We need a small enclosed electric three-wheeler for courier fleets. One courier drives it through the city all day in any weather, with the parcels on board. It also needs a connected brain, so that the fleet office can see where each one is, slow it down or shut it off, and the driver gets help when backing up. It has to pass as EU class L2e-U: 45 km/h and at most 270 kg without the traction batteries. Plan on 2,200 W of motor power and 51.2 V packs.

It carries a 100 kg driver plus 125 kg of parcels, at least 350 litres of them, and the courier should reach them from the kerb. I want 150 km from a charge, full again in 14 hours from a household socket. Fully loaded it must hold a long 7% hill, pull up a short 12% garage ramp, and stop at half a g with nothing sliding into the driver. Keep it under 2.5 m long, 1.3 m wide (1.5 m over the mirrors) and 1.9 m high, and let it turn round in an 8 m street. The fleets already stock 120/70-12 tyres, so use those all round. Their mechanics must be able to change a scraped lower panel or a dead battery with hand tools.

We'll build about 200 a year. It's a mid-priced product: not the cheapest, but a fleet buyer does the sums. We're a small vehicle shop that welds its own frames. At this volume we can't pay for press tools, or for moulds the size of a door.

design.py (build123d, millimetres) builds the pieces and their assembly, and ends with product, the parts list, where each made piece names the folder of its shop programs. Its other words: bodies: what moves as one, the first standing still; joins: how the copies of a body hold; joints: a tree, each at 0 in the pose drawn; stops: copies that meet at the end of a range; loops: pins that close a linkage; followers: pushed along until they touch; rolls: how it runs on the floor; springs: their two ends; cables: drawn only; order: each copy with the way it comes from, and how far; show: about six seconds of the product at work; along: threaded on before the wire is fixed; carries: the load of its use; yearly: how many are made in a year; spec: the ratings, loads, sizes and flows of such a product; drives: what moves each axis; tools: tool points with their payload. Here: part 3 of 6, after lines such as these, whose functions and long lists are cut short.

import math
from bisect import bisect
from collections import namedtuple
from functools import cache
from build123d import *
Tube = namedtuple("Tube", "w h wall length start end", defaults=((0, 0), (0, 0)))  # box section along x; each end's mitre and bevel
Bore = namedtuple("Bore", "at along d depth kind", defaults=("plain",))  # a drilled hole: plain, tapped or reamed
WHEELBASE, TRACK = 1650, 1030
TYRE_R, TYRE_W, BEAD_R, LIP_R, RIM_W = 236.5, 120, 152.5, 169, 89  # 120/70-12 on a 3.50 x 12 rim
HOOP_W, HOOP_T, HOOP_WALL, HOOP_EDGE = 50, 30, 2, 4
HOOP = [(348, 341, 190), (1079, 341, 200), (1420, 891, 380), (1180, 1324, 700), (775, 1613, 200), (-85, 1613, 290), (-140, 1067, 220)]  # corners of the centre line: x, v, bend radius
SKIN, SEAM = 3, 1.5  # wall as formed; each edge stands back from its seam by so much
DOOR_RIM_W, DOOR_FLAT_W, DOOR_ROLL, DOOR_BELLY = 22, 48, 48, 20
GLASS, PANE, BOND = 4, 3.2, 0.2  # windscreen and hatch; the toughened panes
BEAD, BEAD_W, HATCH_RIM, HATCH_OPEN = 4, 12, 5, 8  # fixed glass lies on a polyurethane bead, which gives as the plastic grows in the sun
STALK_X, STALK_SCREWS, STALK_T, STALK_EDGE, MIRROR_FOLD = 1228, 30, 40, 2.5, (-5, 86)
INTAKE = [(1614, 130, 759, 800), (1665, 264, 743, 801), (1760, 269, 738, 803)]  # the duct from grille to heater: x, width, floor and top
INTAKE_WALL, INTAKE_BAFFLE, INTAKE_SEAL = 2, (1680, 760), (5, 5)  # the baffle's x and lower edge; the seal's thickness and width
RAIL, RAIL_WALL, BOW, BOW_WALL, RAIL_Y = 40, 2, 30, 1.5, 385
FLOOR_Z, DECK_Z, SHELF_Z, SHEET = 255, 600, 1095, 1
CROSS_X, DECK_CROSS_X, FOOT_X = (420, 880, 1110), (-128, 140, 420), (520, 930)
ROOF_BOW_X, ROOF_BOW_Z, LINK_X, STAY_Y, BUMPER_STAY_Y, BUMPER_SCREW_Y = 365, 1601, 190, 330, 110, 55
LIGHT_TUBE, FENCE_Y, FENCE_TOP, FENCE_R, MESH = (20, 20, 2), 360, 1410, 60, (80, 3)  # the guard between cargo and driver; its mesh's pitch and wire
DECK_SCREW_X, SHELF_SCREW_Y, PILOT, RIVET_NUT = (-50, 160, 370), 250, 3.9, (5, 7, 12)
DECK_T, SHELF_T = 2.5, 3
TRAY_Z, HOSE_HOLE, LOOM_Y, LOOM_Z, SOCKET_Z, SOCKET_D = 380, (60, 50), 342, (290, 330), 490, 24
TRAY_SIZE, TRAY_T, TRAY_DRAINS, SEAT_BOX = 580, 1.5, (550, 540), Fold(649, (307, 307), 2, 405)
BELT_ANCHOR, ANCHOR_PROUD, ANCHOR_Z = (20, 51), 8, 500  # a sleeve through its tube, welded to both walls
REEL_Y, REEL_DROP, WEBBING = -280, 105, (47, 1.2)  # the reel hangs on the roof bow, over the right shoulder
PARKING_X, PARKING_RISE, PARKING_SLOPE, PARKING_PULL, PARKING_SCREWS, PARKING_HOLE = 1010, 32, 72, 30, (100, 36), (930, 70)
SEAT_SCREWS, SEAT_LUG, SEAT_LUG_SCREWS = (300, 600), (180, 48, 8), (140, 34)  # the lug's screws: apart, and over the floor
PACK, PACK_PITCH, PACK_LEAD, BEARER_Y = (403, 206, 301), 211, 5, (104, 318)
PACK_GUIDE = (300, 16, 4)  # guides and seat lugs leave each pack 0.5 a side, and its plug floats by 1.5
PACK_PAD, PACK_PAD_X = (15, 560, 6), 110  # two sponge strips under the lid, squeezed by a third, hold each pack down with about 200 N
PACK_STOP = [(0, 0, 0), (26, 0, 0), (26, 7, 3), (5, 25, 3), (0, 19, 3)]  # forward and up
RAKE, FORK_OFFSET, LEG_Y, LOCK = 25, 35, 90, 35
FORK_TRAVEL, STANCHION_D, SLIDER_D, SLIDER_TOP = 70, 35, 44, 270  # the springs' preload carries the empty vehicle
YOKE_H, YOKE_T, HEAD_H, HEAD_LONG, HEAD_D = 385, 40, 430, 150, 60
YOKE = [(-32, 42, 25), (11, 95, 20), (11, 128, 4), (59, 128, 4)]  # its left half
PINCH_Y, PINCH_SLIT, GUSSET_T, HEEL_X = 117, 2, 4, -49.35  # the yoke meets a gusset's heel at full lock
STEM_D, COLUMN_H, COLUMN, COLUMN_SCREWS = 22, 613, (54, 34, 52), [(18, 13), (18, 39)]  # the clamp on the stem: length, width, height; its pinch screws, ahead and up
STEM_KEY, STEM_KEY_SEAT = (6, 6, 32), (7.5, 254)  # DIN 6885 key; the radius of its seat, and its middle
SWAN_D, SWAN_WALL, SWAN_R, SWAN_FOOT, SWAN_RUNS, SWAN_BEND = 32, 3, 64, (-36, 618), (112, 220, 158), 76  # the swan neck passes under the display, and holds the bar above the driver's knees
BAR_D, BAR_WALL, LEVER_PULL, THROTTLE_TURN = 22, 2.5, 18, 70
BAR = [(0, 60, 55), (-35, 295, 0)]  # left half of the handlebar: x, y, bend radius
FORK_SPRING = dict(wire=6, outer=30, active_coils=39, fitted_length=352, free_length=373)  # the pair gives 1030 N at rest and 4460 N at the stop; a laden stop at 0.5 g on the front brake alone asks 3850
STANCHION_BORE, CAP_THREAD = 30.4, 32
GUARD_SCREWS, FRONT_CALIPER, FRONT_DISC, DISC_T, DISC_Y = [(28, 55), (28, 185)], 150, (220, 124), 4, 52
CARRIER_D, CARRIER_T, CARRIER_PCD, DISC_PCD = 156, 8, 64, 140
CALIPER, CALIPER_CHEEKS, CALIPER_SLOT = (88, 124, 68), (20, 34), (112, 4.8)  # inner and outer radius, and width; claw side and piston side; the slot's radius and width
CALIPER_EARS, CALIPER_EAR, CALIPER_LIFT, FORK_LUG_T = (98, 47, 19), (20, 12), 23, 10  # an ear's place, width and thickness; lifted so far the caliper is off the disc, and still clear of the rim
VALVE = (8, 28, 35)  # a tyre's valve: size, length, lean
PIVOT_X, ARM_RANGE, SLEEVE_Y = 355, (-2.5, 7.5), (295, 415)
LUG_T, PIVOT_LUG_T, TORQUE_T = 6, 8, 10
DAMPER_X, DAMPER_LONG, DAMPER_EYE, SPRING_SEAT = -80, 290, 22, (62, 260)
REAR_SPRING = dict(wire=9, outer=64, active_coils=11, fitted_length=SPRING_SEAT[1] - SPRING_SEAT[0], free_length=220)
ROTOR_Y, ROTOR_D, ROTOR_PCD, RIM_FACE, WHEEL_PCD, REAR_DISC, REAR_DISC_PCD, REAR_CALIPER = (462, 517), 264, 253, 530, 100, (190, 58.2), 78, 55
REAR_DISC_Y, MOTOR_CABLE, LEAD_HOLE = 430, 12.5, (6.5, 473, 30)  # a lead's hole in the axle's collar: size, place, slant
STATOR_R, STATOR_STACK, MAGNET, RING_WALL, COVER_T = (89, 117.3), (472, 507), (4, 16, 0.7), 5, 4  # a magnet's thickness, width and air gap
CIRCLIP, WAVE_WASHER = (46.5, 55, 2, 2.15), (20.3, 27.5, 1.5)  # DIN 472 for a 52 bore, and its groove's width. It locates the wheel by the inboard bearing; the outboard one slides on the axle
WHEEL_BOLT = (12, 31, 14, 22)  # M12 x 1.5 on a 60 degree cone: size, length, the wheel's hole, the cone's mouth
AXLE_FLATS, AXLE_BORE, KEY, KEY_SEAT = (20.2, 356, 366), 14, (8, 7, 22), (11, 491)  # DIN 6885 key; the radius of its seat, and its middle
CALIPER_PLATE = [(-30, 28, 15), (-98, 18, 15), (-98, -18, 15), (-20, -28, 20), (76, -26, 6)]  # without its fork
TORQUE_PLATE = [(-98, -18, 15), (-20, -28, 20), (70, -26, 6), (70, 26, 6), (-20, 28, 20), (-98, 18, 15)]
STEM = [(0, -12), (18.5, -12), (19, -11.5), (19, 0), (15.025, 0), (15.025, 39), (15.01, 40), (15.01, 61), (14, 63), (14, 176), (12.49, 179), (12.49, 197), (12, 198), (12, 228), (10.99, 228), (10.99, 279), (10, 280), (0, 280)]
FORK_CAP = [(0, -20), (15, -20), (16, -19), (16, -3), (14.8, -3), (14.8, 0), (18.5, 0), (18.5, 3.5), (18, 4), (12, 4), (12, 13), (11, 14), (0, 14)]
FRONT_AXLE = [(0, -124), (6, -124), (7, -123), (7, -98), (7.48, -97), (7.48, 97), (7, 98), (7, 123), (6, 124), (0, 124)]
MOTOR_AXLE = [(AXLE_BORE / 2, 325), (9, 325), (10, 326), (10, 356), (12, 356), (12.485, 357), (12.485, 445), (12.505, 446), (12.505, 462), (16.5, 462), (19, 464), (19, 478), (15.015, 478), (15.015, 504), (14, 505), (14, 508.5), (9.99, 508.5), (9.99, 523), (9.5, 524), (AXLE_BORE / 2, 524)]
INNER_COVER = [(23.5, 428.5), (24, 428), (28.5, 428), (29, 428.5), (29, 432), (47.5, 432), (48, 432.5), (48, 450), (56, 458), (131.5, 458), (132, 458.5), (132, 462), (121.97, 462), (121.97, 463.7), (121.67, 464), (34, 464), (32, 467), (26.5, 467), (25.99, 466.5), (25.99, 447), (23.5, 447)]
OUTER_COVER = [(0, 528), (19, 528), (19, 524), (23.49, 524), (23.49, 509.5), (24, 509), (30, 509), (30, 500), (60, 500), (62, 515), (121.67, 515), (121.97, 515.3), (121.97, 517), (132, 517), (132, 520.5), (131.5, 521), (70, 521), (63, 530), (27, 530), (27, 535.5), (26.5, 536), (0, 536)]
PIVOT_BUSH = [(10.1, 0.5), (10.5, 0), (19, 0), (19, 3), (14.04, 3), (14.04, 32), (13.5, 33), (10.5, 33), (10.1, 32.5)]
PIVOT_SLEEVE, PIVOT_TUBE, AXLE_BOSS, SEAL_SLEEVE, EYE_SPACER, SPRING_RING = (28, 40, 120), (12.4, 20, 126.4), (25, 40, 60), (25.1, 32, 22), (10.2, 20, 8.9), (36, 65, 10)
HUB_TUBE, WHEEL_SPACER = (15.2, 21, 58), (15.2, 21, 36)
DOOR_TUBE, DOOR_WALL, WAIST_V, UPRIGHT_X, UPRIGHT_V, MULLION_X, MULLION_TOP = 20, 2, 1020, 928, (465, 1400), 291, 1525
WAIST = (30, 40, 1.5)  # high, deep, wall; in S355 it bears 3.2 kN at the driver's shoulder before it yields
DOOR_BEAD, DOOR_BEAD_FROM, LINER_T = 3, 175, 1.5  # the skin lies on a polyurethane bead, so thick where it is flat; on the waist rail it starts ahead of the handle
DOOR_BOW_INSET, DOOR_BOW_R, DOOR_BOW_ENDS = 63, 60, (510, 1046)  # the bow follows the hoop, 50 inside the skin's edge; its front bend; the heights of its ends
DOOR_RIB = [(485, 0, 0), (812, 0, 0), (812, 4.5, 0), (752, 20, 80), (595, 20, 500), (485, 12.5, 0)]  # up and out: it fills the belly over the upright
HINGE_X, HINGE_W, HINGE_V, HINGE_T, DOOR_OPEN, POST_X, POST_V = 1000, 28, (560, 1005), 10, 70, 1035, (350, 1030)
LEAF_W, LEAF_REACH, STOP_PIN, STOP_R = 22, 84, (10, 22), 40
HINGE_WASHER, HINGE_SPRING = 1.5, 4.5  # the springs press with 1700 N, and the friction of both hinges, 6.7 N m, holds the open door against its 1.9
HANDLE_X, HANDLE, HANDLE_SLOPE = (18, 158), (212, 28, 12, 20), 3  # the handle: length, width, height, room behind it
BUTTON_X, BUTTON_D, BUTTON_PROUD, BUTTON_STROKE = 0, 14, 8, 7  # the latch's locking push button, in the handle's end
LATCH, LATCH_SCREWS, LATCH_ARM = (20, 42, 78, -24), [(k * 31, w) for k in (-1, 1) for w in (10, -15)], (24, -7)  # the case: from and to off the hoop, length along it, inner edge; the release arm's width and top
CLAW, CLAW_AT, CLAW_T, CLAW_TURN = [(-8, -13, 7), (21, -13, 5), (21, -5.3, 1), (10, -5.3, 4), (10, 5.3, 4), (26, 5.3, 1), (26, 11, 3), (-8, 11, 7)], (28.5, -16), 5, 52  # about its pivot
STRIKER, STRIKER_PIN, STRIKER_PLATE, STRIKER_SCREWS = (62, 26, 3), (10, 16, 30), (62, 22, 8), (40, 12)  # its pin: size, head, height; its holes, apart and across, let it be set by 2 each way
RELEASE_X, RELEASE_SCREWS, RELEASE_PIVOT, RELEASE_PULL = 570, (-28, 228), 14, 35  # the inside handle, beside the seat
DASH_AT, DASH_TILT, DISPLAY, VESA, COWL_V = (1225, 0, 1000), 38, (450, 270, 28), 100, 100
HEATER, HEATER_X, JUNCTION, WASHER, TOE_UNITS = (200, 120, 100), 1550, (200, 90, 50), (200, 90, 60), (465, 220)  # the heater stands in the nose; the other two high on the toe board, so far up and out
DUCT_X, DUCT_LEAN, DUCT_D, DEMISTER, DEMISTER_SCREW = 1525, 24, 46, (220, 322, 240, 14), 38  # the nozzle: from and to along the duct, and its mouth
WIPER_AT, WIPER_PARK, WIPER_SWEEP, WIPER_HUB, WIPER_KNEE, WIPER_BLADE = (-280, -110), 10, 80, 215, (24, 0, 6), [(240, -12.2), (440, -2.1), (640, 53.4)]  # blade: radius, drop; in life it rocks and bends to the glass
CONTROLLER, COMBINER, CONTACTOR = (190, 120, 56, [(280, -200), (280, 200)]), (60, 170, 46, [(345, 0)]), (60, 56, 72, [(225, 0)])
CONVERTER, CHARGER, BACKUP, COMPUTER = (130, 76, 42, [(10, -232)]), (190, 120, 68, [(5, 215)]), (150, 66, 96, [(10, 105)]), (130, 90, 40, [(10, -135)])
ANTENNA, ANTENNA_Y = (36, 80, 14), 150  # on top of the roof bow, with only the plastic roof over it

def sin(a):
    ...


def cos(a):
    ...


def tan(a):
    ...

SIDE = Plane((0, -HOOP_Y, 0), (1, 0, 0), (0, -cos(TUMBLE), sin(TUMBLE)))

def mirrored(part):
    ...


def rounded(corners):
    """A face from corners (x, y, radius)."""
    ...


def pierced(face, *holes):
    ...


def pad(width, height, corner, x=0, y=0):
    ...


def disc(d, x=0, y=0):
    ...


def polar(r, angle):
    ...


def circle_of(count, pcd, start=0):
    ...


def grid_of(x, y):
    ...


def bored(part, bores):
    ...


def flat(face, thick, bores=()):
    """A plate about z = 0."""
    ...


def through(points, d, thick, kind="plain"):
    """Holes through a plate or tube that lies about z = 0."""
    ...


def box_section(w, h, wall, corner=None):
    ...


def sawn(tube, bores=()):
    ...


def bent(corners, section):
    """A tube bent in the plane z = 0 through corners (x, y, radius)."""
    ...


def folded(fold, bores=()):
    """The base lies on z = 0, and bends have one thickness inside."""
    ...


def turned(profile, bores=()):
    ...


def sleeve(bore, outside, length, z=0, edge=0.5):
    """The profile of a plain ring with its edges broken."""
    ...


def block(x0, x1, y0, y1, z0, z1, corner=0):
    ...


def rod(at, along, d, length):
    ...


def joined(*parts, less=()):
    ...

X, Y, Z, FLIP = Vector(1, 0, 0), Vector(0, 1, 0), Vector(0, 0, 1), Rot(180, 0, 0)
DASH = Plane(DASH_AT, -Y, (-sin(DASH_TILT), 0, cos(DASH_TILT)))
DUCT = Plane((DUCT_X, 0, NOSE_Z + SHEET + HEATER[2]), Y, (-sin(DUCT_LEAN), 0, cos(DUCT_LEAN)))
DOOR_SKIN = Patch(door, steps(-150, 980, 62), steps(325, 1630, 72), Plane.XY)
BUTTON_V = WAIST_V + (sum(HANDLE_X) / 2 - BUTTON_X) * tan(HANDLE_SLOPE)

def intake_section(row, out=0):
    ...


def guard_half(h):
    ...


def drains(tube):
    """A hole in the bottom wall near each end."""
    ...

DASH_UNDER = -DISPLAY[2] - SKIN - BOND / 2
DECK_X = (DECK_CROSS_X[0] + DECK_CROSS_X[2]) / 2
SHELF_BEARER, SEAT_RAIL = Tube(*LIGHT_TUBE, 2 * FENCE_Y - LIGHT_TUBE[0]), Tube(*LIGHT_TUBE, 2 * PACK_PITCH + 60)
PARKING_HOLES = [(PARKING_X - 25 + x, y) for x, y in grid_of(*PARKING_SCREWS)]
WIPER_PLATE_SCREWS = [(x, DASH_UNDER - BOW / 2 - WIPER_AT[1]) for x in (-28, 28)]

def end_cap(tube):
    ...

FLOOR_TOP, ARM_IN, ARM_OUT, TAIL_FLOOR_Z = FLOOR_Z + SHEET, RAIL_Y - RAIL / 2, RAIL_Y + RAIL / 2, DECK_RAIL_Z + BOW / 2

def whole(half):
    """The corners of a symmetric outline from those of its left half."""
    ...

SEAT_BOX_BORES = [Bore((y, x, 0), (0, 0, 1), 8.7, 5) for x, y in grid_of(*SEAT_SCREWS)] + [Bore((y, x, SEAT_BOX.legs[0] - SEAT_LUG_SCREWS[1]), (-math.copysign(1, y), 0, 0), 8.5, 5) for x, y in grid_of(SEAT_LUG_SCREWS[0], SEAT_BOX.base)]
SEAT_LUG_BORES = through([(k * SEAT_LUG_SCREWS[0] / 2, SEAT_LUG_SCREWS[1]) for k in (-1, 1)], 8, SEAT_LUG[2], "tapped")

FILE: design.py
def make_seat_lug():
    """Two ears on a strip that guides the outer pack."""
    (length, high, thick), inner = SEAT_LUG, SEAT_LUG_SCREWS[0] - SEAT_LUG[0] / 2
    half = [(length / 2, -SHEET, 0), (length / 2, high, 10), (inner, high, 10), (inner - 15, PACK_GUIDE[1], 10)]
    return flat(rounded(half + [(-x, z, r) for x, z, r in half[::-1]]), thick, SEAT_LUG_BORES)


def make_pack_guide():
    length, high, thick = PACK_GUIDE
    return flat(rounded([(-length / 2, -SHEET, 0), (length / 2, -SHEET, 0), (length / 2 - high, high, 10), (high - length / 2, high, 10)]), thick)


def make_pack_pad():
    width, length, thick = PACK_PAD
    return block(-width / 2, width / 2, -length / 2, length / 2, -thick, 0)


def make_seat_box():
    return folded(SEAT_BOX, SEAT_BOX_BORES)


SEAT_X = CROSS_X[0] + RAIL / 2 + SHEET + SEAT_BOX.length / 2
SEAT_FRONT_X, SEAT_LUG_Y = SEAT_X + SEAT_BOX.length / 2 + SEAT_BOX.thick, (SEAT_BOX.base - SEAT_LUG[2]) / 2 - SEAT_BOX.thick
PACK_STOP_X = SEAT_FRONT_X + SEAT_RAIL.w + 0.5


def make_seat_box_front():
    """It keeps the packs on their plugs."""
    half, high, bend = SEAT_BOX.base / 2, SEAT_BOX.legs[0], 2 * SEAT_BOX.thick
    return flat(rounded([(-half, 0, 0), (half, 0, 0), (half, high, bend), (-half, high, bend)]), SEAT_BOX.thick)


def make_seat_rail():
    return sawn(SEAT_RAIL)


def make_pack_stop():
    """The rail along the foot of the seat box drops in behind it, and so the packs' push in a crash goes straight into the cross member that it is welded on."""
    return flat(rounded(PACK_STOP), LUG_T)


def make_cargo_deck():
    length = DECK_CROSS_X[2] - DECK_CROSS_X[0] - BOW - 4
    return flat(pierced(pad(length, 2 * RAIL_Y + RAIL - 14, 8), *[disc(5.5, x - DECK_X, k * RAIL_Y) for x in DECK_SCREW_X for k in (-1, 1)]), DECK_T)


def make_shelf():
    span = DECK_CROSS_X[2] - DECK_CROSS_X[0]
    return flat(pierced(pad(span + LIGHT_TUBE[0] - 2, SHELF_BEARER.length - 4, 8), *[disc(5.5, x, y) for x, y in grid_of(span, 2 * SHELF_SCREW_Y)]), SHELF_T)


def make_display_plate():
    return flat(pierced(rounded([(-70, -68, 12), (70, -68, 12), (70, COWL_V - BOW / 2, 0), (-70, COWL_V - BOW / 2, 0)]), pad(VESA - 30, VESA - 10, 15), *[disc(4.5, u, v) for u, v in grid_of(VESA, VESA)]), 4)


WIPER_SCREWS = circle_of(3, 56, 90)


def make_wiper_plate():
    top = DASH_UNDER - 5 - WIPER_AT[1]
    return flat(pierced(rounded([(-42, -32, 14), (42, -32, 14), (42, top, 3), (-42, top, 3)]), *[disc(6.6, *p) for p in WIPER_SCREWS], *[disc(5.5, *p) for p in WIPER_PLATE_SCREWS]), 3)


# ---------------------------------------------------------------- Steering, fork and front wheel

PINCH_X, PINCH_H = YOKE[-1][0], (10, 30)
YOKE_BORES = [*[Bore((PINCH_X, k * PINCH_Y, h), (-1, 0, 0), 9, PINCH_X - FORK_OFFSET) for k in (-1, 1) for h in PINCH_H], *[Bore((YOKE[2][0], k * PINCH_Y, h), (1, 0, 0), 8, FORK_OFFSET - YOKE[2][0] + 3, "tapped") for k in (-1, 1) for h in PINCH_H]]
YOKE_SEATS = [(0, 0, 30), (FORK_OFFSET, -LEG_Y, STANCHION_D), (FORK_OFFSET, LEG_Y, STANCHION_D)]


def yoke_outline():
    return rounded(whole(YOKE))


def make_yoke():
    with BuildPart() as p:
        with BuildSketch():
            add(yoke_outline())
        extrude(amount=YOKE_T)
        for x, y, d in YOKE_SEATS:
            with Locations((x, y, YOKE_T)):
                CounterSinkHole(d / 2, d / 2 + 0.6, counter_sink_angle=90)
            with Locations(Pos(x, y, 0) * FLIP):
                CounterSinkHole(d / 2, d / 2 + 0.6, counter_sink_angle=90)
        with Locations(*[(FORK_OFFSET, k * (LEG_Y + 25), YOKE_T / 2) for k in (-1, 1)]):
            Box(PINCH_SLIT, 50, YOKE_T, mode=Mode.SUBTRACT)
    return bored(p.part, YOKE_BORES)


COLUMN_BORES = [b for x, h in COLUMN_SCREWS for b in (Bore((x, -COLUMN[1] / 2, h), (0, 1, 0), 9, COLUMN[1] / 2), Bore((x, COLUMN[1] / 2, h), (0, -1, 0), 8, COLUMN[1] / 2 + 2, "tapped"))]
KEYWAY_R = STEM_KEY_SEAT[0] + STEM_KEY[1] + 0.3
SWAN_LEGS = [Vector(polar(run, heading)) for run, heading in zip(SWAN_RUNS, (90, 90 + SWAN_BEND, SWAN_BEND))]
SWAN_PATH = [(p.X, p.Y, SWAN_R) for p in (sum(SWAN_LEGS[:k], Vector(SWAN_FOOT)) for k in range(4))]
BAR_PATH = [(x, -y, r) for x, y, r in BAR[::-1]] + BAR
CAP_FLATS = 19


def parallel_key(size, place):
    """It lies along z, on the -x side of its shaft."""
    (width, height, length), (seat, middle) = size, place
    with BuildPart() as p:
        with BuildSketch(Plane((-seat, 0, middle), Z, -X)):
            SlotOverall(length, width)
        extrude(amount=height)
    return p.part


def make_stem_key():
    return parallel_key(STEM_KEY, STEM_KEY_SEAT)


def make_stem():
    return joined(turned(STEM), less=[make_stem_key()])


def column_outline():
    """A saddle in its back takes the swan neck."""
    return pierced(pad(*COLUMN[:2], 3), disc(SWAN_D, SWAN_FOOT[0]))


def make_column():
    length, _, height = COLUMN
    with BuildPart() as p:
        with BuildSketch():
            add(column_outline())
        extrude(amount=height)
        with Locations(FLIP):
            CounterSinkHole(STEM_D / 2, STEM_D / 2 + 0.6, counter_sink_angle=90)
        add([block(0, length, -PINCH_SLIT / 2, PINCH_SLIT / 2, 0, height), block(-KEYWAY_R, 0, -STEM_KEY[0] / 2 - 0.01, STEM_KEY[0] / 2 + 0.01, 0, height)], mode=Mode.SUBTRACT)
    return bored(p.part, COLUMN_BORES)


def make_swan_neck():
    return bent(SWAN_PATH, pierced(disc(SWAN_D), disc(SWAN_D - 2 * SWAN_WALL)))


def make_bar_plate():
    return flat(pierced(pad(48, 70, 8), disc(6, 0, 0)), LUG_T)


def make_handlebar():
    """Its ends are masked when it is coated, so that the collars slide on and the twist grip runs free."""
    return bent(BAR_PATH, pierced(disc(BAR_D), disc(BAR_D - 2 * BAR_WALL)))


def make_fork_cap():
    return joined(turned(FORK_CAP), less=[block(-20, 20, k * CAP_FLATS / 2, k * 20, 4, 15) for k in (-1, 1)])


def coil(spring):
    return joined(rod((0, 0, 0), Z, spring["outer"], spring["fitted_length"]), less=[rod((0, 0, 0), Z, spring["outer"] - 2 * spring["wire"], spring["fitted_length"])])


def make_fork_spring():
    return coil(FORK_SPRING)


def make_stanchion():
    r, bore, top = STANCHION_D / 2, STANCHION_BORE / 2, YOKE_H + YOKE_T
    return turned([(bore, 130), (r + 1.5, 130), (r + 1.5, 145), (r, 145), (r, top - 0.5), (r - 0.5, top), (CAP_THREAD / 2, top), (CAP_THREAD / 2, top - 24), (bore, top - 25)])


def by_caliper(points, turn, shift=0):
    """Places given in a caliper's frame, about the axle of its wheel."""
    return [((x - shift) * cos(turn) - y * sin(turn), (x - shift) * sin(turn) + y * cos(turn), *rest) for x, y, *rest in points]


def caliper_ears(turn, shift=0):
    return by_caliper([(CALIPER_EARS[0], k * CALIPER_EARS[1]) for k in (-1, 1)], turn, shift)


def caliper_fork(turn, shift=0):
    """The corners of a mount that reaches round the caliper's piston side to its two ears."""
    (x, y, _), half, throat = CALIPER_EARS, CALIPER_EAR[0] / 2, CALIPER[0] - 3
    return by_caliper(whole([(throat - 8, y + half, 10), (x + half, y + half, 9), (x + half, y - half, 9), (throat, y - half, 4)]), turn, shift)


GUARD_BOSSES = [(x, guard_half(h + 8) - SKIN - 0.05 - LEG_Y, h) for x, h in GUARD_SCREWS]
CALIPER_FACE = LEG_Y - DISC_Y - CALIPER_EARS[2]


def slider(side):
    """The lower leg, with axle eye and two bosses for the mudguard on its outer side."""
    r, floor = SLIDER_D / 2, YOKE_H + YOKE_T + FORK_CAP[0][1] - FORK_SPRING["fitted_length"]
    leg = turned([(0, 10), (12, 10), (r, 26), (r, SLIDER_TOP - 24), (r + 1, SLIDER_TOP - 22), (r + 1, SLIDER_TOP - 6), (r - 3, SLIDER_TOP), (0, SLIDER_TOP)])
    bosses = [joined(rod((x, 0, h), Y * side, 16, y), block(8, x, 0, side * 14, h - 6, h + 6)) for x, y, h in GUARD_BOSSES]
    bore, guide = STANCHION_BORE / 2, STANCHION_D / 2 + 0.05
    room = turned([(0, floor), (bore, floor), (bore, 130 - FORK_TRAVEL), (guide + 1.5, 130 - FORK_TRAVEL), (guide + 1.5, 145), (guide, 145), (guide, SLIDER_TOP), (0, SLIDER_TOP)])
    parts, bores = [leg, rod((0, -14, 0), Y, 34, 28), *bosses], [Bore((0, -30, 0), Y, 15.05, 60), *[Bore((x, side * y, h), Y * -side, 6, 16) for x, y, h in GUARD_BOSSES]]
    if side < 0:
        with BuildPart() as lug:
            with BuildSketch(Plane.XZ.offset(-CALIPER_FACE)):
                add(rounded([(0, 28, 0), (0, 110, 0), *caliper_fork(FRONT_CALIPER)]))
            extrude(amount=FORK_LUG_T, dir=-Y)
        parts, bores = [*parts, lug.part], bores + [Bore((x, CALIPER_FACE, h), -Y, 8.5, FORK_LUG_T) for x, h in caliper_ears(FRONT_CALIPER)]
    return bored(joined(*parts, less=[room]), bores)


def make_slider_right():
    return slider(-1)


def make_slider_left():
    return slider(1)


CALIPER_TOP = CALIPER_SLOT[1] / 2 + CALIPER_CHEEKS[1]
CALIPER_PORT, PARKING_ARM = (106, -22, CALIPER_TOP + 6), (150, 8, CALIPER_TOP + 10.5)


def make_caliper():
    """x runs out from the axle of a 220 disc, whose middle is z = 0. Its pistons and ears are on the +z side, and a claw holds the other pad."""
    (inner, outer, width), (x, y, face), (ear, thick) = CALIPER, CALIPER_EARS, CALIPER_EAR
    with BuildPart() as p:
        with BuildSketch(Plane.XY.offset(CALIPER_TOP)) as plan:
            Circle(outer)
            with Locations((outer, 0)):
                Rectangle(2 * (outer - inner), width, mode=Mode.INTERSECT)
            fillet(plan.vertices().sort_by(Axis.X)[:4], 6)
        extrude(amount=-sum(CALIPER_CHEEKS) - CALIPER_SLOT[1])
        chamfer([e for f in p.faces().filter_by(Plane.XY) for e in f.edges()], 3)
        Cylinder(*CALIPER_SLOT, mode=Mode.SUBTRACT)
        add([block(x - ear / 2 + 1, x + ear / 2 - 1, -y - ear / 2, y + ear / 2, face - thick, face, 8), rod(CALIPER_PORT, -Z, 12, 8)])
    return bored(p.part, [Bore((x, k * y, face), -Z, 8, thick) for k in (-1, 1)])

def make_rear_caliper_right():
    """With a ball ramp behind the piston, and its arm for the parking brake's cable."""
    (x, y, z), middle = PARKING_ARM, CALIPER_PORT[0]
    return joined(make_caliper(), rod((middle, y, z), -Z, 26, 12), block(middle - 8, x + 6, y - 5, y + 5, z - 1.5, z + 1.5, 4))


def make_rear_caliper_left():
    return mirrored(make_rear_caliper_right())


def make_brake_tee():
    return bored(block(-14, 26, -12, 12, 0, 14, 4), [Bore((0, 0, 0), Z, 5.5, 14)])


def make_parking_ratchet():
    """Drawn below the lever's pivot."""
    with BuildPart() as p:
        with BuildSketch(Plane.XZ):
            add(rounded([(-55, 2, 0), (18, 2, 0), (18, PARKING_RISE + 18, 14), (-25, PARKING_RISE + 28, 20), (-55, PARKING_RISE + 16, 6)]))
        extrude(amount=9, both=True)
        add(block(-85, 35, -25, 25, 0, 3, 6))
        add(block(-35, 35, -6.2, 6.2, 12, 80), mode=Mode.SUBTRACT)
    return bored(p.part, [Bore((x - PARKING_X, y, 0), Z, 5.5, 3) for x, y in PARKING_HOLES])


def make_parking_lever():
    """z runs up the lever from its pivot, to the button that lifts the pawl."""
    with BuildPart() as p:
        with BuildSketch(Plane.XZ):
            add(rounded([(-14, -14, 13), (14, -14, 13), (9, 215, 0), (-9, 215, 0)]))
        extrude(amount=6, both=True)
        add(turned([(0, 210), (13, 210), (15, 260), (14, 318), (7, 320), (7, 332), (0, 333)]))
    return p.part


def make_front_axle():
    return turned(FRONT_AXLE)


def make_hub_tube():
    return turned(sleeve(*HUB_TUBE))


def make_wheel_spacer():
    return turned(sleeve(*WHEEL_SPACER))


def brake_disc(size, screws, d, thick):
    cooling = [disc(6, *p) for k in (0, 1) for p in circle_of(18, size[0] - 18 - 18 * k, 7 * k)]
    return flat(pierced(disc(size[0]), disc(size[1]), *[disc(d, *p) for p in screws], *cooling), thick)


def make_front_disc(thick=DISC_T):
    return brake_disc(FRONT_DISC, circle_of(6, DISC_PCD), 6.4, thick)


CARRIER_BORES = through(circle_of(6, DISC_PCD), 6, CARRIER_T, "tapped")


def make_disc_carrier():
    return flat(pierced(disc(CARRIER_D), disc(44.3), *[disc(8.5, *p) for p in circle_of(4, CARRIER_PCD, 45)], *[disc(13, *p) for p in circle_of(12, 102, 15)]), CARRIER_T, CARRIER_BORES)


def barrel(valve, side):
    """With the tyre's valve at that angle, leaning to that side."""
    half = [(141, 12), (BEAD_R, 24), (BEAD_R, RIM_W / 2), (LIP_R, RIM_W / 2), (LIP_R, RIM_W / 2 + 6), (BEAD_R + 3, RIM_W / 2 + 6), (BEAD_R - 4, RIM_W / 2 - 2), (BEAD_R - 4, 26), (137, 14)]
    d, length, lean = VALVE
    return joined(turned([(r, -z) for r, z in half[::-1]] + half), rod((*polar(144, valve), side * 19), (*polar(-cos(lean), valve), side * sin(lean)), d, length))


def make_front_rim():
    face = DISC_Y - DISC_T / 2 - CARRIER_T
    hub = turned([(15, -29), (17.49, -29), (17.49, -face), (26, -face), (30, -14), (42, -10), (42, 10), (34, 18), (42, 28), (42, face), (22, face), (22, face + 4), (17.49, face + 4), (17.49, 29), (15, 29)])
    with BuildPart() as p:
        with BuildSketch():
            with PolarLocations(0, 6, 15):
                Polygon((38, -13), (139, -8), (139, 8), (38, 13), align=None)
        extrude(amount=8, both=True)
        add([hub, barrel(-15, -1)])
    return bored(p.part, [Bore((x, y, face), -Z, 8, 16) for x, y in circle_of(4, CARRIER_PCD, 45)])


def tyre(shoulder):
    """Two grooves run round the crown, and slanted ones cross each shoulder."""
    w, seat = TYRE_W / 2, RIM_W / 2
    r, z = shoulder
    with BuildPart() as p:
        with BuildSketch(Plane.XZ):
            with BuildLine():
                for k in (-1, 1):
                    Polyline((LIP_R + 1, k * (seat + 6)), (LIP_R + 1, k * seat), (BEAD_R, k * seat), (BEAD_R, k * (seat - 10)), (LIP_R + 4, k * (seat - 8)), (192, k * (w - 9)), (r - 7, k * (z - 5)))
                    ThreePointArc((LIP_R + 1, k * (seat + 6)), (196, k * w), (r, k * z))
                ThreePointArc((r, -z), (TYRE_R, 0), (r, z))
                ThreePointArc((r - 7, 5 - z), (TYRE_R - 11, 0), (r - 7, z - 5))
            make_face()
            with Locations((TYRE_R, -13), (TYRE_R, 13)):
                Rectangle(11, 4, mode=Mode.SUBTRACT)
        revolve(axis=Axis.Z)
        with PolarLocations(0, 24):
            for k in (-1, 1):
                with Locations(Pos((r + TYRE_R) / 2 + 4, 14 * k, k * 38) * Rot(0, -k * math.degrees(math.atan((TYRE_R - r) / z * 1.35)), 0) * Rot(k * 28, 0, 0)):
                    Box(14, 4.5, 40, mode=Mode.SUBTRACT)
    return p.part


def make_front_tyre():
    return tyre((214, 54))


def make_rear_tyre():
    return tyre((224, 50))


def make_grip():
    return turned([(BAR_D / 2, 0), (22, 0), (22, 4), (16, 6), (17, 60), (16, 118), (13, 123), (0, 123), (0, 120), (BAR_D / 2, 120)])


def make_twist_grip():
    return turned([(BAR_D / 2 + 0.2, 0.3), (22, 0.3), (22, 4), (16, 6), (17, 60), (16, 118), (13, 123), (0, 123), (0, 120.3), (BAR_D / 2 + 0.2, 120.3)])


POD_SCREW, LEVER_SCREW = (17, 8, -16), (-20, 8, -43)


def slit_collar(part, screw):
    """Bored for the handlebar, and slit where an M4 screw crosses."""
    x, y, z = screw
    slit = block(min(0, 2 * x), max(0, 2 * x), -0.75, 0.75, z - 17, z + 17)
    return bored(joined(part, less=[slit]), [Bore((0, 0, 1), -Z, BAR_D + 0.04, 70), Bore(screw, Y, 8, 20), Bore(screw, -Y, 4.4, y), Bore(screw, -Y, 4, 20)])


def make_switch_pod():
    return slit_collar(joined(block(-24, 26, -22, 22, -32, 0, 14), block(-29, -20, -7, 7, -24, -8)), POD_SCREW)


LEVER_PIVOT = (44, 0, -42)


def make_master_cylinder():
    """z runs out along the bar, x forward."""
    fork = block(14, 54, -9, 9, -56, -34)
    return slit_collar(joined(rod((0, 0, -34), -Z, 34, 18), block(-27, -12, -10, 10, -52, -34, 3), fork, block(24, 62, -17, 17, -96, -56, 6), less=[block(24, 60, -4.2, 4.2, -53, -30)]), LEVER_SCREW)


def make_brake_lever():
    x, _, z = LEVER_PIVOT
    with BuildPart() as p:
        with BuildSketch(Plane.XZ):
            add(rounded([(x - 8, z - 8, 7), (x + 8, z - 8, 7), (x + 32, -5, 25), (x + 40, 105, 4), (x + 31, 105, 4), (x + 20, 0, 18), (x - 8, z + 9, 7)]))
        extrude(amount=4, both=True)
    return p.part


# ---------------------------------------------------------------- Rear arms, dampers and wheel motors

ARM = Tube(RAIL, 60, 3, PIVOT_X + 65)
ARM_X = PIVOT_X + 30 - ARM.length / 2
ARM_HOLES, ARM_HOLE_D, ARM_DRAINS = (-ARM_X, PIVOT_X - ARM_X), 40.2, drains(ARM)
COVER_SCREWS, WHEEL_BOLTS, REAR_DISC_SCREWS = circle_of(6, ROTOR_PCD), circle_of(5, WHEEL_PCD, 36), circle_of(4, REAR_DISC_PCD, 45)
REAR_SHIFT = (FRONT_DISC[0] - REAR_DISC[0]) / 2
REAR_EARS = caliper_ears(REAR_CALIPER, REAR_SHIFT)
INNER_COVER_BORES = [Bore((x, y, ROTOR_Y[0] - COVER_T), (0, 0, 1), 5.5, 12) for x, y in COVER_SCREWS] + [Bore((x, y, 432), (0, 0, 1), 8, 18, "tapped") for x, y in REAR_DISC_SCREWS]
OUTER_COVER_BORES = [Bore((x, y, ROTOR_Y[1] + COVER_T), (0, 0, -1), 5.5, 12) for x, y in COVER_SCREWS] + [Bore((x, y, RIM_FACE), (0, 0, -1), WHEEL_BOLT[0], 22, "tapped") for x, y in WHEEL_BOLTS]
AXLE_BORES = [Bore((*polar(22, a), LEAD_HOLE[1]), (*polar(-cos(LEAD_HOLE[2]), a), -sin(LEAD_HOLE[2])), LEAD_HOLE[0], 21) for a in (45, 135, 225, 315)]  # for three phases and the sensors' lead
SPRING_RING_BORES = [Bore((x, y, SPRING_RING[2] / 2), tuple(Vector(-x, -y).normalized()), 5, 6) for x, y in circle_of(4, SPRING_RING[1])]  # for a hook spanner


def make_arm_tube():
    return sawn(ARM, [Bore((x, -RAIL, 0), Y, ARM_HOLE_D, 2 * RAIL) for x in ARM_HOLES] + ARM_DRAINS)


def make_arm_cap():
    return end_cap(ARM)


def make_pivot_sleeve():
    return turned(sleeve(*PIVOT_SLEEVE))


def make_pivot_bush():
    return turned(PIVOT_BUSH)


def make_pivot_tube():
    return turned(sleeve(*PIVOT_TUBE))


def make_axle_boss():
    return turned(sleeve(*AXLE_BOSS))


def make_caliper_plate():
    return flat(pierced(rounded(CALIPER_PLATE + caliper_fork(REAR_CALIPER, REAR_SHIFT)), disc(ARM_HOLE_D), disc(10.3, DAMPER_X), *[disc(8.5, *p) for p in REAR_EARS]), LUG_T)


def make_torque_plate():
    """Its eye has play for the welding; the axle's nut clamps it."""
    with BuildSketch() as eye:
        Circle(13)
        Rectangle(30, AXLE_FLATS[0] + 0.5, mode=Mode.INTERSECT)
    return flat(pierced(rounded(TORQUE_PLATE), eye.sketch.face(), disc(10.3, DAMPER_X)), TORQUE_T)


def make_motor_axle():
    """Hollow for the motor's leads; its flats sit in the torque plate."""
    flats, start, end = AXLE_FLATS
    return joined(turned(MOTOR_AXLE, AXLE_BORES), less=[make_motor_key(), *[block(-20, 20, k * flats / 2, k * 20, start - 1, end) for k in (-1, 1)]])


def make_motor_key():
    return parallel_key(KEY, KEY_SEAT)


def make_axle_bung():
    return turned([(MOTOR_CABLE / 2, -2), (9, -2), (9, 0), (AXLE_BORE / 2 + 0.2, 0), (AXLE_BORE / 2 + 0.2, 9), (AXLE_BORE / 2 - 0.2, 10), (MOTOR_CABLE / 2, 10)])


def make_seal_sleeve():
    return turned(sleeve(*SEAL_SLEEVE))


def make_inner_cover():
    return bored(turned(INNER_COVER, INNER_COVER_BORES), [Bore((0, 0, ROTOR_Y[0]), Z, CIRCLIP[1], CIRCLIP[3])])


def make_circlip():
    return joined(ring(*CIRCLIP[:3]), less=[block(0, CIRCLIP[1], -6, 6, 0, CIRCLIP[2])])


def make_outer_cover():
    return turned(OUTER_COVER, OUTER_COVER_BORES)


def make_rear_disc(thick=DISC_T):
    return brake_disc(REAR_DISC, REAR_DISC_SCREWS, 8.4, thick)


def make_stator():
    """Thirty-six wound teeth on a pressed carrier."""
    (yoke, tips), (low, high) = STATOR_R, STATOR_STACK
    side = lambda z, k: [(yoke, z), (yoke + 6, z), (yoke + 7, z + 4 * k), (tips - 5, z + 4 * k), (tips - 4, z), (tips, z)]
    with BuildPart() as p:
        add(turned([(15, 478.5), (15.5, 478), (24, 478), (24, 485), (yoke, 485), *side(low, -1), *side(high, 1)[::-1], (yoke, 489), (24, 489), (24, 503), (15, 503)]))
        with BuildSketch(Plane.XY.offset(460)):
            with PolarLocations(tips - 8, 36):
                Rectangle(24, 2)
            with PolarLocations(58, 6, 30):
                Circle(20)
            with Locations((-KEY_SEAT[0], 0)):
                Rectangle(2 * KEY[1] + 0.6, KEY[0] + 0.02)
        extrude(amount=60, mode=Mode.SUBTRACT)
    return p.part


def make_magnet_ring():
    """Forty magnets in a steel ring, which has a rib for each pair of cover screws."""
    (inner, outer), (low, high), (thick, wide, gap) = ROTOR_Y, STATOR_STACK, MAGNET
    bore = STATOR_R[1] + gap + thick
    with BuildPart() as p:
        with BuildSketch(Plane.XY.offset(inner)):
            Circle(bore + RING_WALL)
            with Locations(COVER_SCREWS):
                Circle((ROTOR_D - ROTOR_PCD) / 2)
            Circle(bore, mode=Mode.SUBTRACT)
        extrude(amount=outer - inner)
        with BuildSketch(Plane.XY.offset(low)):
            with PolarLocations(bore - (thick - 1) / 2, 40):
                Rectangle(thick + 1, wide)
        extrude(amount=high - low)
    return bored(p.part, [Bore((x, y, z), Z * k, 5, 14) for x, y in COVER_SCREWS for z, k in ((inner, 1), (outer, -1))])


def make_rear_rim():
    """Five twin spokes; five bolts on a 100 circle."""
    face = RIM_FACE - TRACK / 2
    with BuildPart() as p:
        with BuildSketch(Plane.XY.offset(face + 11)):
            with PolarLocations(0, 5):
                for k in (-1, 1):
                    Polygon(*[(22, k * 1.5), (70, k * 5), (150.5, k * 20), (147.5, k * 33), (70, k * 17), (22, k * 12)][::k], align=None)
        extrude(amount=RIM_W / 2 - face - 13, dir=Z)
        add([barrel(36, 1), turned([(27.05, face), (64, face), (64, face + 12), (30, face + 12), (30, face + 29), (24, face + 33), (0, face + 34), (0, face + 9), (27.05, face + 9)])])
        with Locations(*[(x, y, face + 12) for x, y in WHEEL_BOLTS]):
            CounterSinkHole(WHEEL_BOLT[2] / 2, WHEEL_BOLT[3] / 2, 12, counter_sink_angle=60)
    return p.part


def make_wheel_bolt():
    d, length, _, mouth = WHEEL_BOLT
    return joined(turned([*shank(d, length)[:-1], (d / 2, (d - mouth) / 2 / tan(30)), (mouth / 2, 0), (mouth / 2, 2), (0, 2)]), hexagon(17, 2, 13))


def damper_length(turn):
    """From eye to eye, with the arm turned up so far."""
    reach = PIVOT_X - DAMPER_X
    return math.hypot(reach * (1 - cos(turn)), DAMPER_LONG - reach * sin(turn))


DAMPER_RANGE = [damper_length(a) - DAMPER_LONG for a in ARM_RANGE[::-1]]


def damper_eye(z):
    return rod((0, -DAMPER_EYE / 2, z), Y, 26, DAMPER_EYE)


def make_damper_body():
    low, high = 100 + DAMPER_RANGE[0], 114 + DAMPER_RANGE[1]
    tube = turned([(0, 9), (9, 9), (9, 20), (17, 28), (18, 30), (18, 75), (17, 76), (17, 160), (6.05, 160), (6.05, high), (13.05, high), (13.05, low), (0, low)])
    return bored(joined(tube, damper_eye(0)), [Bore((0, -20, 0), Y, 10.1, 40)])


def make_damper_rod():
    seat = SPRING_SEAT[1]
    shaft = turned([(0, 100), (13, 100), (13, 114), (6, 114), (6, seat - 14), (20, seat - 12), (20, seat), (33, seat), (33, seat + 5), (9, seat + 10), (9, DAMPER_LONG - 9), (0, DAMPER_LONG - 9)])
    return bored(joined(shaft, damper_eye(DAMPER_LONG)), [Bore((0, -20, DAMPER_LONG), Y, 10.1, 40)])


def make_rear_spring():
    return coil(REAR_SPRING)


def make_spring_ring():
    return turned(sleeve(*SPRING_RING, edge=1), SPRING_RING_BORES)


def make_eye_spacer():
    return turned(sleeve(*EYE_SPACER))


# ---------------------------------------------------------------- Doors' frames, hinges and latches

FRAME_W, QUARTER_RAIL_W = (DOOR_FLAT_W - SKIN - bed - DOOR_TUBE / 2 for bed in (DOOR_BEAD, BOND))
FRAME_INSIDE, FRAME_OUTSIDE = FRAME_W - DOOR_TUBE / 2, FRAME_W + DOOR_TUBE / 2
WAIST_INSIDE = FRAME_OUTSIDE - WAIST[1]


def inside_diagonal(inset, v):
    """x on a line so far inside the hoop's rear diagonal, at the height v."""
    return HOOP[0][0] + inset / cos(DIAGONAL_LEAN) - (v - HOOP[0][1]) * tan(DIAGONAL_LEAN)


def bow_path(out=0, ends=DOOR_BOW_ENDS):
    """The door bow's corners, or those of a line so far outside it."""
    inset, x = DOOR_BOW_INSET - out, UPRIGHT_X - DOOR_TUBE + out
    low = HOOP[0][1] + inset
    return [(x, ends[0], 0), (x, low, DOOR_BOW_R + out), (inside_diagonal(inset, low), low, HOOP[0][2] - inset), (inside_diagonal(inset, ends[1]), ends[1], 0)]


DIAGONAL_LEAN = math.degrees(math.atan2(HOOP[0][0] - HOOP[-1][0], HOOP[-1][1] - HOOP[0][1]))
DOOR_BOW, DOOR_BOW_TUBE = bow_path(), (DOOR_TUBE, DOOR_TUBE, BOW_WALL)
WAIST_FROM, WAIST_TO = inside_diagonal(DOOR_BOW_INSET + DOOR_TUBE / 2, WAIST_V), UPRIGHT_X - DOOR_TUBE / 2
WAIST_X = (WAIST_FROM + WAIST_TO) / 2
DOOR_UPRIGHT = Tube(DOOR_TUBE, DOOR_TUBE, DOOR_WALL, UPRIGHT_V[1] - UPRIGHT_V[0])
WAIST_RAIL = Tube(*WAIST, WAIST_TO - WAIST_FROM, (-DIAGONAL_LEAN, 0))
MULLION = Tube(*DOOR_BOW_TUBE, MULLION_TOP - WAIST_V - WAIST[0] / 2)
QUARTER_RAIL = Tube(DOOR_TUBE, DOOR_TUBE, DOOR_WALL, 236)
QUARTER_RAIL_X = POST_X - BOW / 2 + QUARTER_RAIL.length / 2
WAIST_BORES = [Bore((x - WAIST_X, 0, k * WAIST[1] / 2), (0, 0, -k), d, 6) for x in HANDLE_X for k, d in ((1, 4.5), (-1, 9))]  # the screws' heads pass the inner wall
WAIST_BORES += [Bore((BUTTON_X - WAIST_X, BUTTON_V - WAIST_V, WAIST[1] / 2), (0, 0, -1), BUTTON_D + 0.5, WAIST[1] + 6), *[Bore((RELEASE_X + x - WAIST_X, 0, -WAIST[1] / 2), (0, 0, 1), PILOT, 6) for x in RELEASE_SCREWS]]
STALK_HOLES = [STALK_X + k * STALK_SCREWS / 2 - QUARTER_RAIL_X for k in (-1, 1)]
QUARTER_RAIL_BORES = [Bore((x, 0, k * DOOR_TUBE / 2), (0, 0, -k), d, 6) for x in STALK_HOLES for k, d in ((1, 4.5), (-1, 9))]  # the screws' heads pass the inner wall
DOOR_STOP = polar(STOP_R, 90 + DOOR_OPEN + math.degrees(math.asin((LEAF_W + STOP_PIN[0]) / 2 / STOP_R)))
HINGE_BORES = through([(0, 0)], 8, HINGE_T, "tapped") + through([DOOR_STOP], STOP_PIN[0] - 0.03, HINGE_T, "reamed")
LEAF_BORES = through([(0, 0)], 10.03, HINGE_T, "reamed")


def make_door_upright():
    return sawn(DOOR_UPRIGHT)


def make_waist_rail_right():
    return sawn(WAIST_RAIL, WAIST_BORES)


def make_waist_rail_left():
    return mirrored(make_waist_rail_right())


def make_mullion():
    return sawn(MULLION)


def make_quarter_rail():
    return sawn(QUARTER_RAIL, QUARTER_RAIL_BORES)


def make_door_bow():
    return bent(DOOR_BOW, box_section(*DOOR_BOW_TUBE))


def make_door_liner():
    """It lies on bow and upright, under the waist rail, and is cut back round the latch and the lower hinge."""
    top, low, leaf = WAIST_V - WAIST[0] / 2 - 0.05, WAIST_V - 65, HINGE_V[0] + HINGE_T + HINGE_WASHER
    front = [(UPRIGHT_X + 4, top, 3), (UPRIGHT_X + 4, leaf + 15, 3), (WAIST_TO - 6, leaf + 15, 3), (WAIST_TO - 6, DOOR_BOW_ENDS[0], 0)]
    return flat(rounded([*bow_path(DOOR_TUBE / 2 - 2, (DOOR_BOW_ENDS[0], low)), (30, low, 6), (30, top, 3), *front]), LINER_T)


DOOR_RIB_PLACE = Plane((UPRIGHT_X, 0, FRAME_OUTSIDE), Y, X).location


def make_door_rib():
    return flat(rounded(DOOR_RIB), BEAD_W)


@cache
def make_door_bead_right():
    """Along waist rail, mullion, upright, rib and bow, so that the skin is held all round its lower half."""
    half, foot = BEAD_W / 2 - 0.5, UPRIGHT_V[0] + 2
    runs = [(DOOR_BEAD_FROM, UPRIGHT_X, WAIST_V - half, WAIST_V + half), (UPRIGHT_X - half, UPRIGHT_X + half, foot, UPRIGHT_V[1] - 10), (MULLION_X - half, MULLION_X + half, WAIST_V, MULLION_TOP), (DOOR_BOW[0][0], UPRIGHT_X, foot, foot + 8)]
    ends = (foot + BEAD_W, DOOR_BOW_ENDS[1] - 8)
    with BuildPart() as p:
        with BuildSketch(Plane.XY.offset(FRAME_OUTSIDE)):
            add([rounded([(x0, v0, 0), (x1, v0, 0), (x1, v1, 0), (x0, v1, 0)]) for x0, x1, v0, v1 in runs])
            add(rounded(bow_path(half, ends) + bow_path(-half, ends)[::-1]))
        extrude(amount=2 * DOOR_BELLY, dir=Z)
    return joined(p.part, less=[DOOR_RIB_PLACE * make_door_rib(), Solid.extrude(DOOR_SKIN.face(SKIN), Z * 100)])


def make_door_bead_left():
    return mirrored(make_door_bead_right())


def make_hinge_plate():
    """Drawn about the pin: x forward, y into the cabin."""
    near, far, post = POST_X - BOW / 2 - HINGE_X, POST_X + BOW / 2 - HINGE_X, HINGE_W + HOOP_T / 2
    return flat(rounded([(-STOP_R - 12, -14, 5), (far, -14, 3), (far, post, 0), (near, post, 0), (-STOP_R - 12, 10, 10)]), HINGE_T, HINGE_BORES)


def make_hinge_leaf():
    """A swan neck, which swings round the quarter panel's edge."""
    x, foot, half, room = UPRIGHT_X - HINGE_X, HINGE_W - FRAME_W + DOOR_TUBE / 2, LEAF_W / 2, LEAF_REACH - LEAF_W
    corners = [(half, -half, 10), (half, LEAF_REACH, 20), (x - DOOR_TUBE / 2, LEAF_REACH, 24), (x - DOOR_TUBE / 2, foot, 0), (x + half, foot, 0), (x + half, room, 8), (-half, room, 8), (-half, -half, 10)]
    return flat(rounded(corners), HINGE_T, LEAF_BORES)


def make_hinge_screw():
    shoulder = HINGE_WASHER + HINGE_T + HINGE_SPRING
    return joined(turned([*shank(8, 13), (4.99, 0), (4.99, shoulder), (8, shoulder), (8, shoulder + 7), (0, shoulder + 7)]), less=[hexagon(5, shoulder + 3, shoulder + 7)])


# The latch's frame stands on the hoop's inner face: x runs along the striker's pin to the push button, y up the hoop, z out of the cabin
BUTTON_REACH = (BUTTON_X - inside_diagonal(HOOP_W / 2, BUTTON_V)) * cos(DIAGONAL_LEAN)
LATCH_FRAME = SIDE.location * Pos(BUTTON_X, BUTTON_V, 0) * Rot(0, 0, DIAGONAL_LEAN) * Pos(-BUTTON_REACH, 0, 0)
STRIKER_HOLES = [(k * STRIKER_SCREWS[0] / 2, 0) for k in (-1, 1)]
STRIKER_PLATE_BORES, LATCH_PLATE_BORES = through(STRIKER_HOLES, 8, STRIKER_PLATE[2], "tapped"), through(LATCH_SCREWS, 6, LUG_T, "tapped")
LATCH_SEAT, BUTTON_FOOT = LATCH[0] + 3, LATCH_ARM[1] - 4


def make_striker_plate():
    return flat(pad(*STRIKER_PLATE[:2], 3), STRIKER_PLATE[2], STRIKER_PLATE_BORES)


def make_striker():
    """The pin's head stays behind the claw if the door is pulled along its length."""
    (length, width, thick), (d, head, high) = STRIKER, STRIKER_PIN
    pin = turned([(0, 1), (head / 2, 1), (head / 2, thick + 2), (d / 2, thick + 4), (d / 2, high - 3), (head / 2, high - 3), (head / 2, high), (0, high)])
    return bored(joined(block(-length / 2, length / 2, -width / 2, width / 2, 0, thick, 6), pin), [Bore((*p, 0), Z, STRIKER_SCREWS[1], thick) for p in STRIKER_HOLES])


def make_latch_plate():
    """Drawn along the hoop and outward. It is welded across the waist rail's end and along the bow; the latch's release arm passes its notch."""
    (_, _, length, edge), (arm, top) = LATCH, LATCH_ARM
    half = [(arm / 2 + 1, top + 1, 3), (arm / 2 + 1, edge, 2), (length / 2 + 1, edge, 6), (length / 2 + 1, FRAME_INSIDE, 0)]
    return flat(rounded(half + [(-y, w, r) for y, w, r in half[::-1]]), LUG_T, LATCH_PLATE_BORES)


def make_latch():
    """Its flared mouth finds the striker. Pawl and springs are inside; the push button and the inside handle's cable both lift the pawl, by a lever in the arm."""
    (start, end, length, edge), (arm, top), (d, head, _) = LATCH, LATCH_ARM, STRIKER_PIN
    with BuildPart() as p:
        add([block(start, end, -length / 2, length / 2, edge, FRAME_INSIDE - 3, 2), block(end - 1, BUTTON_REACH + arm / 2, -arm / 2, arm / 2, edge, top), rod((BUTTON_REACH, 0, edge), Z, arm - 4, WAIST_INSIDE - 1 - edge)])
        for x, half in ((start, d / 2 + 1), (CLAW_AT[0] + CLAW_T - 1, head / 2 + 1.5)):
            with BuildSketch(Plane.YZ.offset(x)):
                Polygon((half + 7, edge), (half, -8), (half, half), (-half, half), (-half, -8), (-half - 7, edge), align=None)
            extrude(amount=end - 1.5 - x, mode=Mode.SUBTRACT)
        with BuildSketch(Plane.YZ.offset(CLAW_AT[0])):
            Polygon((-22, edge), (14, edge), (14, 13), (-22, 13), (-30, 0), (-30, -7), align=None)
        extrude(amount=CLAW_T / 2 + 0.1, both=True, mode=Mode.SUBTRACT)
    screws = [b for y, w in LATCH_SCREWS for b in (Bore((start, y, w), X, 6.6, end - start), Bore((start, y, w), X, 11, LATCH_SEAT - start))]
    return bored(p.part, [*screws, Bore((BUTTON_REACH, 0, BUTTON_FOOT - BUTTON_STROKE), Z, BUTTON_D + 0.1, 30)])


def make_latch_claw():
    """The striker turns it shut, past a first and then a second notch."""
    return flat(rounded(CLAW), CLAW_T)


def make_latch_button():
    top = DOOR_FLAT_W + sum(HANDLE[2:]) + BUTTON_PROUD
    return joined(turned([(0, BUTTON_FOOT), (BUTTON_D / 2, BUTTON_FOOT), (BUTTON_D / 2, top - 0.5), (BUTTON_D / 2 - 0.5, top), (0, top)]), less=[block(-1, 1, -4, 4, top - 5, top)])


def make_release_handle():
    """Drawn below the lever's pivot: x forward, z into the cabin. Its grip pulls the door shut."""
    rear, front = RELEASE_SCREWS
    cheeks = joined(block(-18, 14, -12, 12, 0, RELEASE_PIVOT + 9, 3), less=[block(-11, 15, -8.1, 8.1, 3, 30)])
    with BuildPart() as grip:
        with BuildSketch(Plane.XZ):
            add(rounded([(98, 0, 0), (front - 10, 0, 0), (front - 16, 34, 14), (104, 34, 14)]))
            add(pad(96, 23, 8, (front + 88) / 2, 14.5), mode=Mode.SUBTRACT)
        extrude(amount=10, both=True)
    return bored(joined(block(rear - 9, front + 9, -12, 12, 0, 3, 6), cheeks, grip.part), [Bore((x, 0, 0), Z, 5.5, 3) for x in RELEASE_SCREWS])


def make_release_lever():
    with BuildPart() as p:
        with BuildSketch(Plane.XZ):
            add(rounded([(-8, -8, 7), (10, -8, 6), (26, 8, 10), (86, 10, 2.5), (86, 16, 2.5), (14, 16, 14), (-8, 7, 7)]))
        extrude(amount=8, both=True)
    return p.part


# ---------------------------------------------------------------- Seat, electrics and wiper

def make_seat():
    with BuildPart() as p:
        with BuildSketch(Plane.XZ):
            add(rounded([(-165, 3, 0), (225, 3, 20), (250, 100, 45), (-50, 84, 40), (-105, 600, 40), (-188, 600, 35)]))
        extrude(amount=222, both=True)
        fillet([e for e in p.edges() if abs(e.center().Y) > 221 and e.center().Z > 4], 18)
        add(flat(pad(SEAT_SCREWS[0] + 30, SEAT_SCREWS[1] + 30, 12), 3).moved(Pos(0, 0, 1.5)))
    return bored(p.part, [Bore((x, y, 0), Z, 6.6, 3) for x, y in grid_of(*SEAT_SCREWS)])


def make_pack():
    """A grip is sunk into its front, and its socket into its back. Its chamfered foot finds the guides."""
    length, width, height = PACK
    grooves = [block(-length, length, k * (SEAT_SCREWS[1] / 2 - PACK_PITCH) - 10, k * (SEAT_SCREWS[1] / 2 - PACK_PITCH) + 10, height - 10, height) for k in (-1, 1)]
    grip = joined(block(length / 2 - 40, length / 2, -60, 60, 170, 250), less=[block(length / 2 - 12, length / 2, -60, 60, 215, 235)])
    with BuildPart() as p:
        add(block(-length / 2, length / 2, -width / 2, width / 2, 0, height, 8))
        chamfer(p.edges().group_by(Axis.Z)[0], PACK_LEAD)
    return joined(p.part, less=[*grooves, grip, rod((-length / 2, 0, SOCKET_Z - FLOOR_TOP), X, 30, 12)])


def make_pack_plug():
    return panel_part(SOCKET_D, 29.5, 12.5, 20, SHEET)


def make_seat_knob():
    return turned([*shank(8, 10), (8, 0), (8, 11), (15, 12), (15, 18), (0, 18)])


def belt_part(body):
    """Drawn about its bolt: x up, z forward."""
    return bored(joined(block(-30, 16, -15, 15, 0, 4, 12), body), [Bore((0, 0, 0), Z, 10.5, 4)])


def make_belt_reel():
    return belt_part(block(-REEL_DROP, -22, -32, 32, 0, 62, 8))


def make_belt_end():
    return belt_part(block(12, 34, -WEBBING[0] / 2 - 4, WEBBING[0] / 2 + 4, 0, 4, 4))


def make_belt_webbing():
    """Drawn across and up, hanging unworn from the reel to its end, with its tongue."""
    (width, thick), low, high = WEBBING, Vector(-RAIL_Y, ANCHOR_Z + 34), Vector(REEL_Y, ROOF_BOW_Z - REEL_DROP)
    tongue = low + (high - low) * 0.4
    strap = rounded([(p.X + k * width / 2, p.Y, 0) for p, k in ((low, -1), (low, 1), (high, 1), (high, -1))])
    return joined(flat(strap, thick), flat(pad(width + 14, 36, 8, tongue.X, tongue.Y), 8), block(tongue.X - 11, tongue.X + 11, tongue.Y - 55, tongue.Y, 1.5, 4, 6))


def make_belt_buckle():
    return belt_part(joined(block(12, 90, -8, 8, 0, 4), block(80, 150, -14, 14, 0, 46, 8)))


def make_horn():
    return bored(joined(block(-10, 10, -10, 40, 0, 3, 8), turned([(0, 0), (30, 0), (36, 6), (36, 22), (20, 28), (0, 28)]).moved(Pos(0, 50, 0))), [Bore((0, 0, 0), Z, 5.5, 3)])


def make_earth_lug():
    return bored(joined(block(-4, 9, -4, 4, 0, 0.8, 3), block(6, 15, -2.5, 2.5, 0, 5)), [Bore((0, 0, 0), Z, 4.3, 1)])


def unit(size, fins=0):
    """A cased unit on a foot with two ears."""
    length, width, height = size[:3]
    with BuildPart() as p:
        add([block(-length / 2 - 17, length / 2 + 17, -14, 14, 0, 3, 6), block(-length / 2, length / 2, -width / 2, width / 2, 0, height, 4)])
        if fins:
            with Locations((0, 0, height)):
                with GridLocations(0, (width - 12) / fins, 1, fins):
                    Box(length, 6, 20, mode=Mode.SUBTRACT)
    return bored(p.part, [Bore((k * (length / 2 + 9), 0, 0), Z, 4.5, 3) for k in (-1, 1)])


def make_controller():
    return unit(CONTROLLER, 10)


def make_combiner():
    return unit(COMBINER)


def make_contactor():
    return joined(unit((*CONTACTOR[:2], CONTACTOR[2] - 14)), *[rod((0, y, 3), Z, 12, CONTACTOR[2] - 3) for y in (-14, 14)])


def make_converter():
    return unit(CONVERTER, 6)


def make_charger():
    return unit(CHARGER, 10)


def make_backup_battery():
    return unit(BACKUP)


def make_computer():
    return unit(COMPUTER, 7)


def make_antenna():
    width, length, high = ANTENNA
    return block(-width / 2, width / 2, -length / 2, length / 2, 0, high, 10)


def make_climate_unit():
    """Its flap takes fresh air from the intake duct, or shuts that off and takes the cabin's. It blows it out by its slots and up the demister's hose."""
    way = Vector(0, sin(DUCT_LEAN), cos(DUCT_LEAN))
    spigot = rod(Vector(0, HEATER_X - DUCT_X, HEATER[2]) - way * 15, way, DUCT_D, 35)
    inlet = HEATER_PLACE.inverse() * Solid.extrude(intake_section(INTAKE[0], -INTAKE_SEAL[1]), X * -16)
    return joined(unit(HEATER), spigot, less=[inlet, *[block(k * x - 3, k * x + 3, -40, 40, HEATER[2] - 8, HEATER[2]) for x in range(36, 85, 12) for k in (-1, 1)]])


def demister_body(wall):
    start, end, width, thick = DEMISTER
    with BuildPart() as p:
        with BuildSketch(Plane.XY.offset(start)):
            RectangleRounded(DUCT_D - 2 * wall, DUCT_D - 2 * wall, 20 - wall)
        with BuildSketch(Plane.XY.offset(end)):
            RectangleRounded(width - 2 * wall, thick - 2 * wall, 5 - wall)
        loft()
    return p.part

def make_demister():
    """A fan nozzle, on a foot that lies under the cowl tube."""
    foot = flat(pierced(pad(100, 96, 8, 0, COWL_V + 36), *[disc(5.5, k * DEMISTER_SCREW, COWL_V) for k in (-1, 1)]), 3)
    return joined(demister_body(0), DUCT.location.inverse() * DASH.location * Pos(0, 0, DASH_UNDER - BOW - 1.5) * foot, less=[demister_body(2)])


def make_washer_tank():
    return joined(unit(WASHER), rod((-55, -15, 0), Z, 44, WASHER[2] + 14))


def make_junction_box():
    return unit(JUNCTION)


CASE_PORTS, CASE_PORT_Z, TRUNK_PORT = (-38, -23, -8, 15, 38), 13, (3, -1)  # the trunk's port, and its side
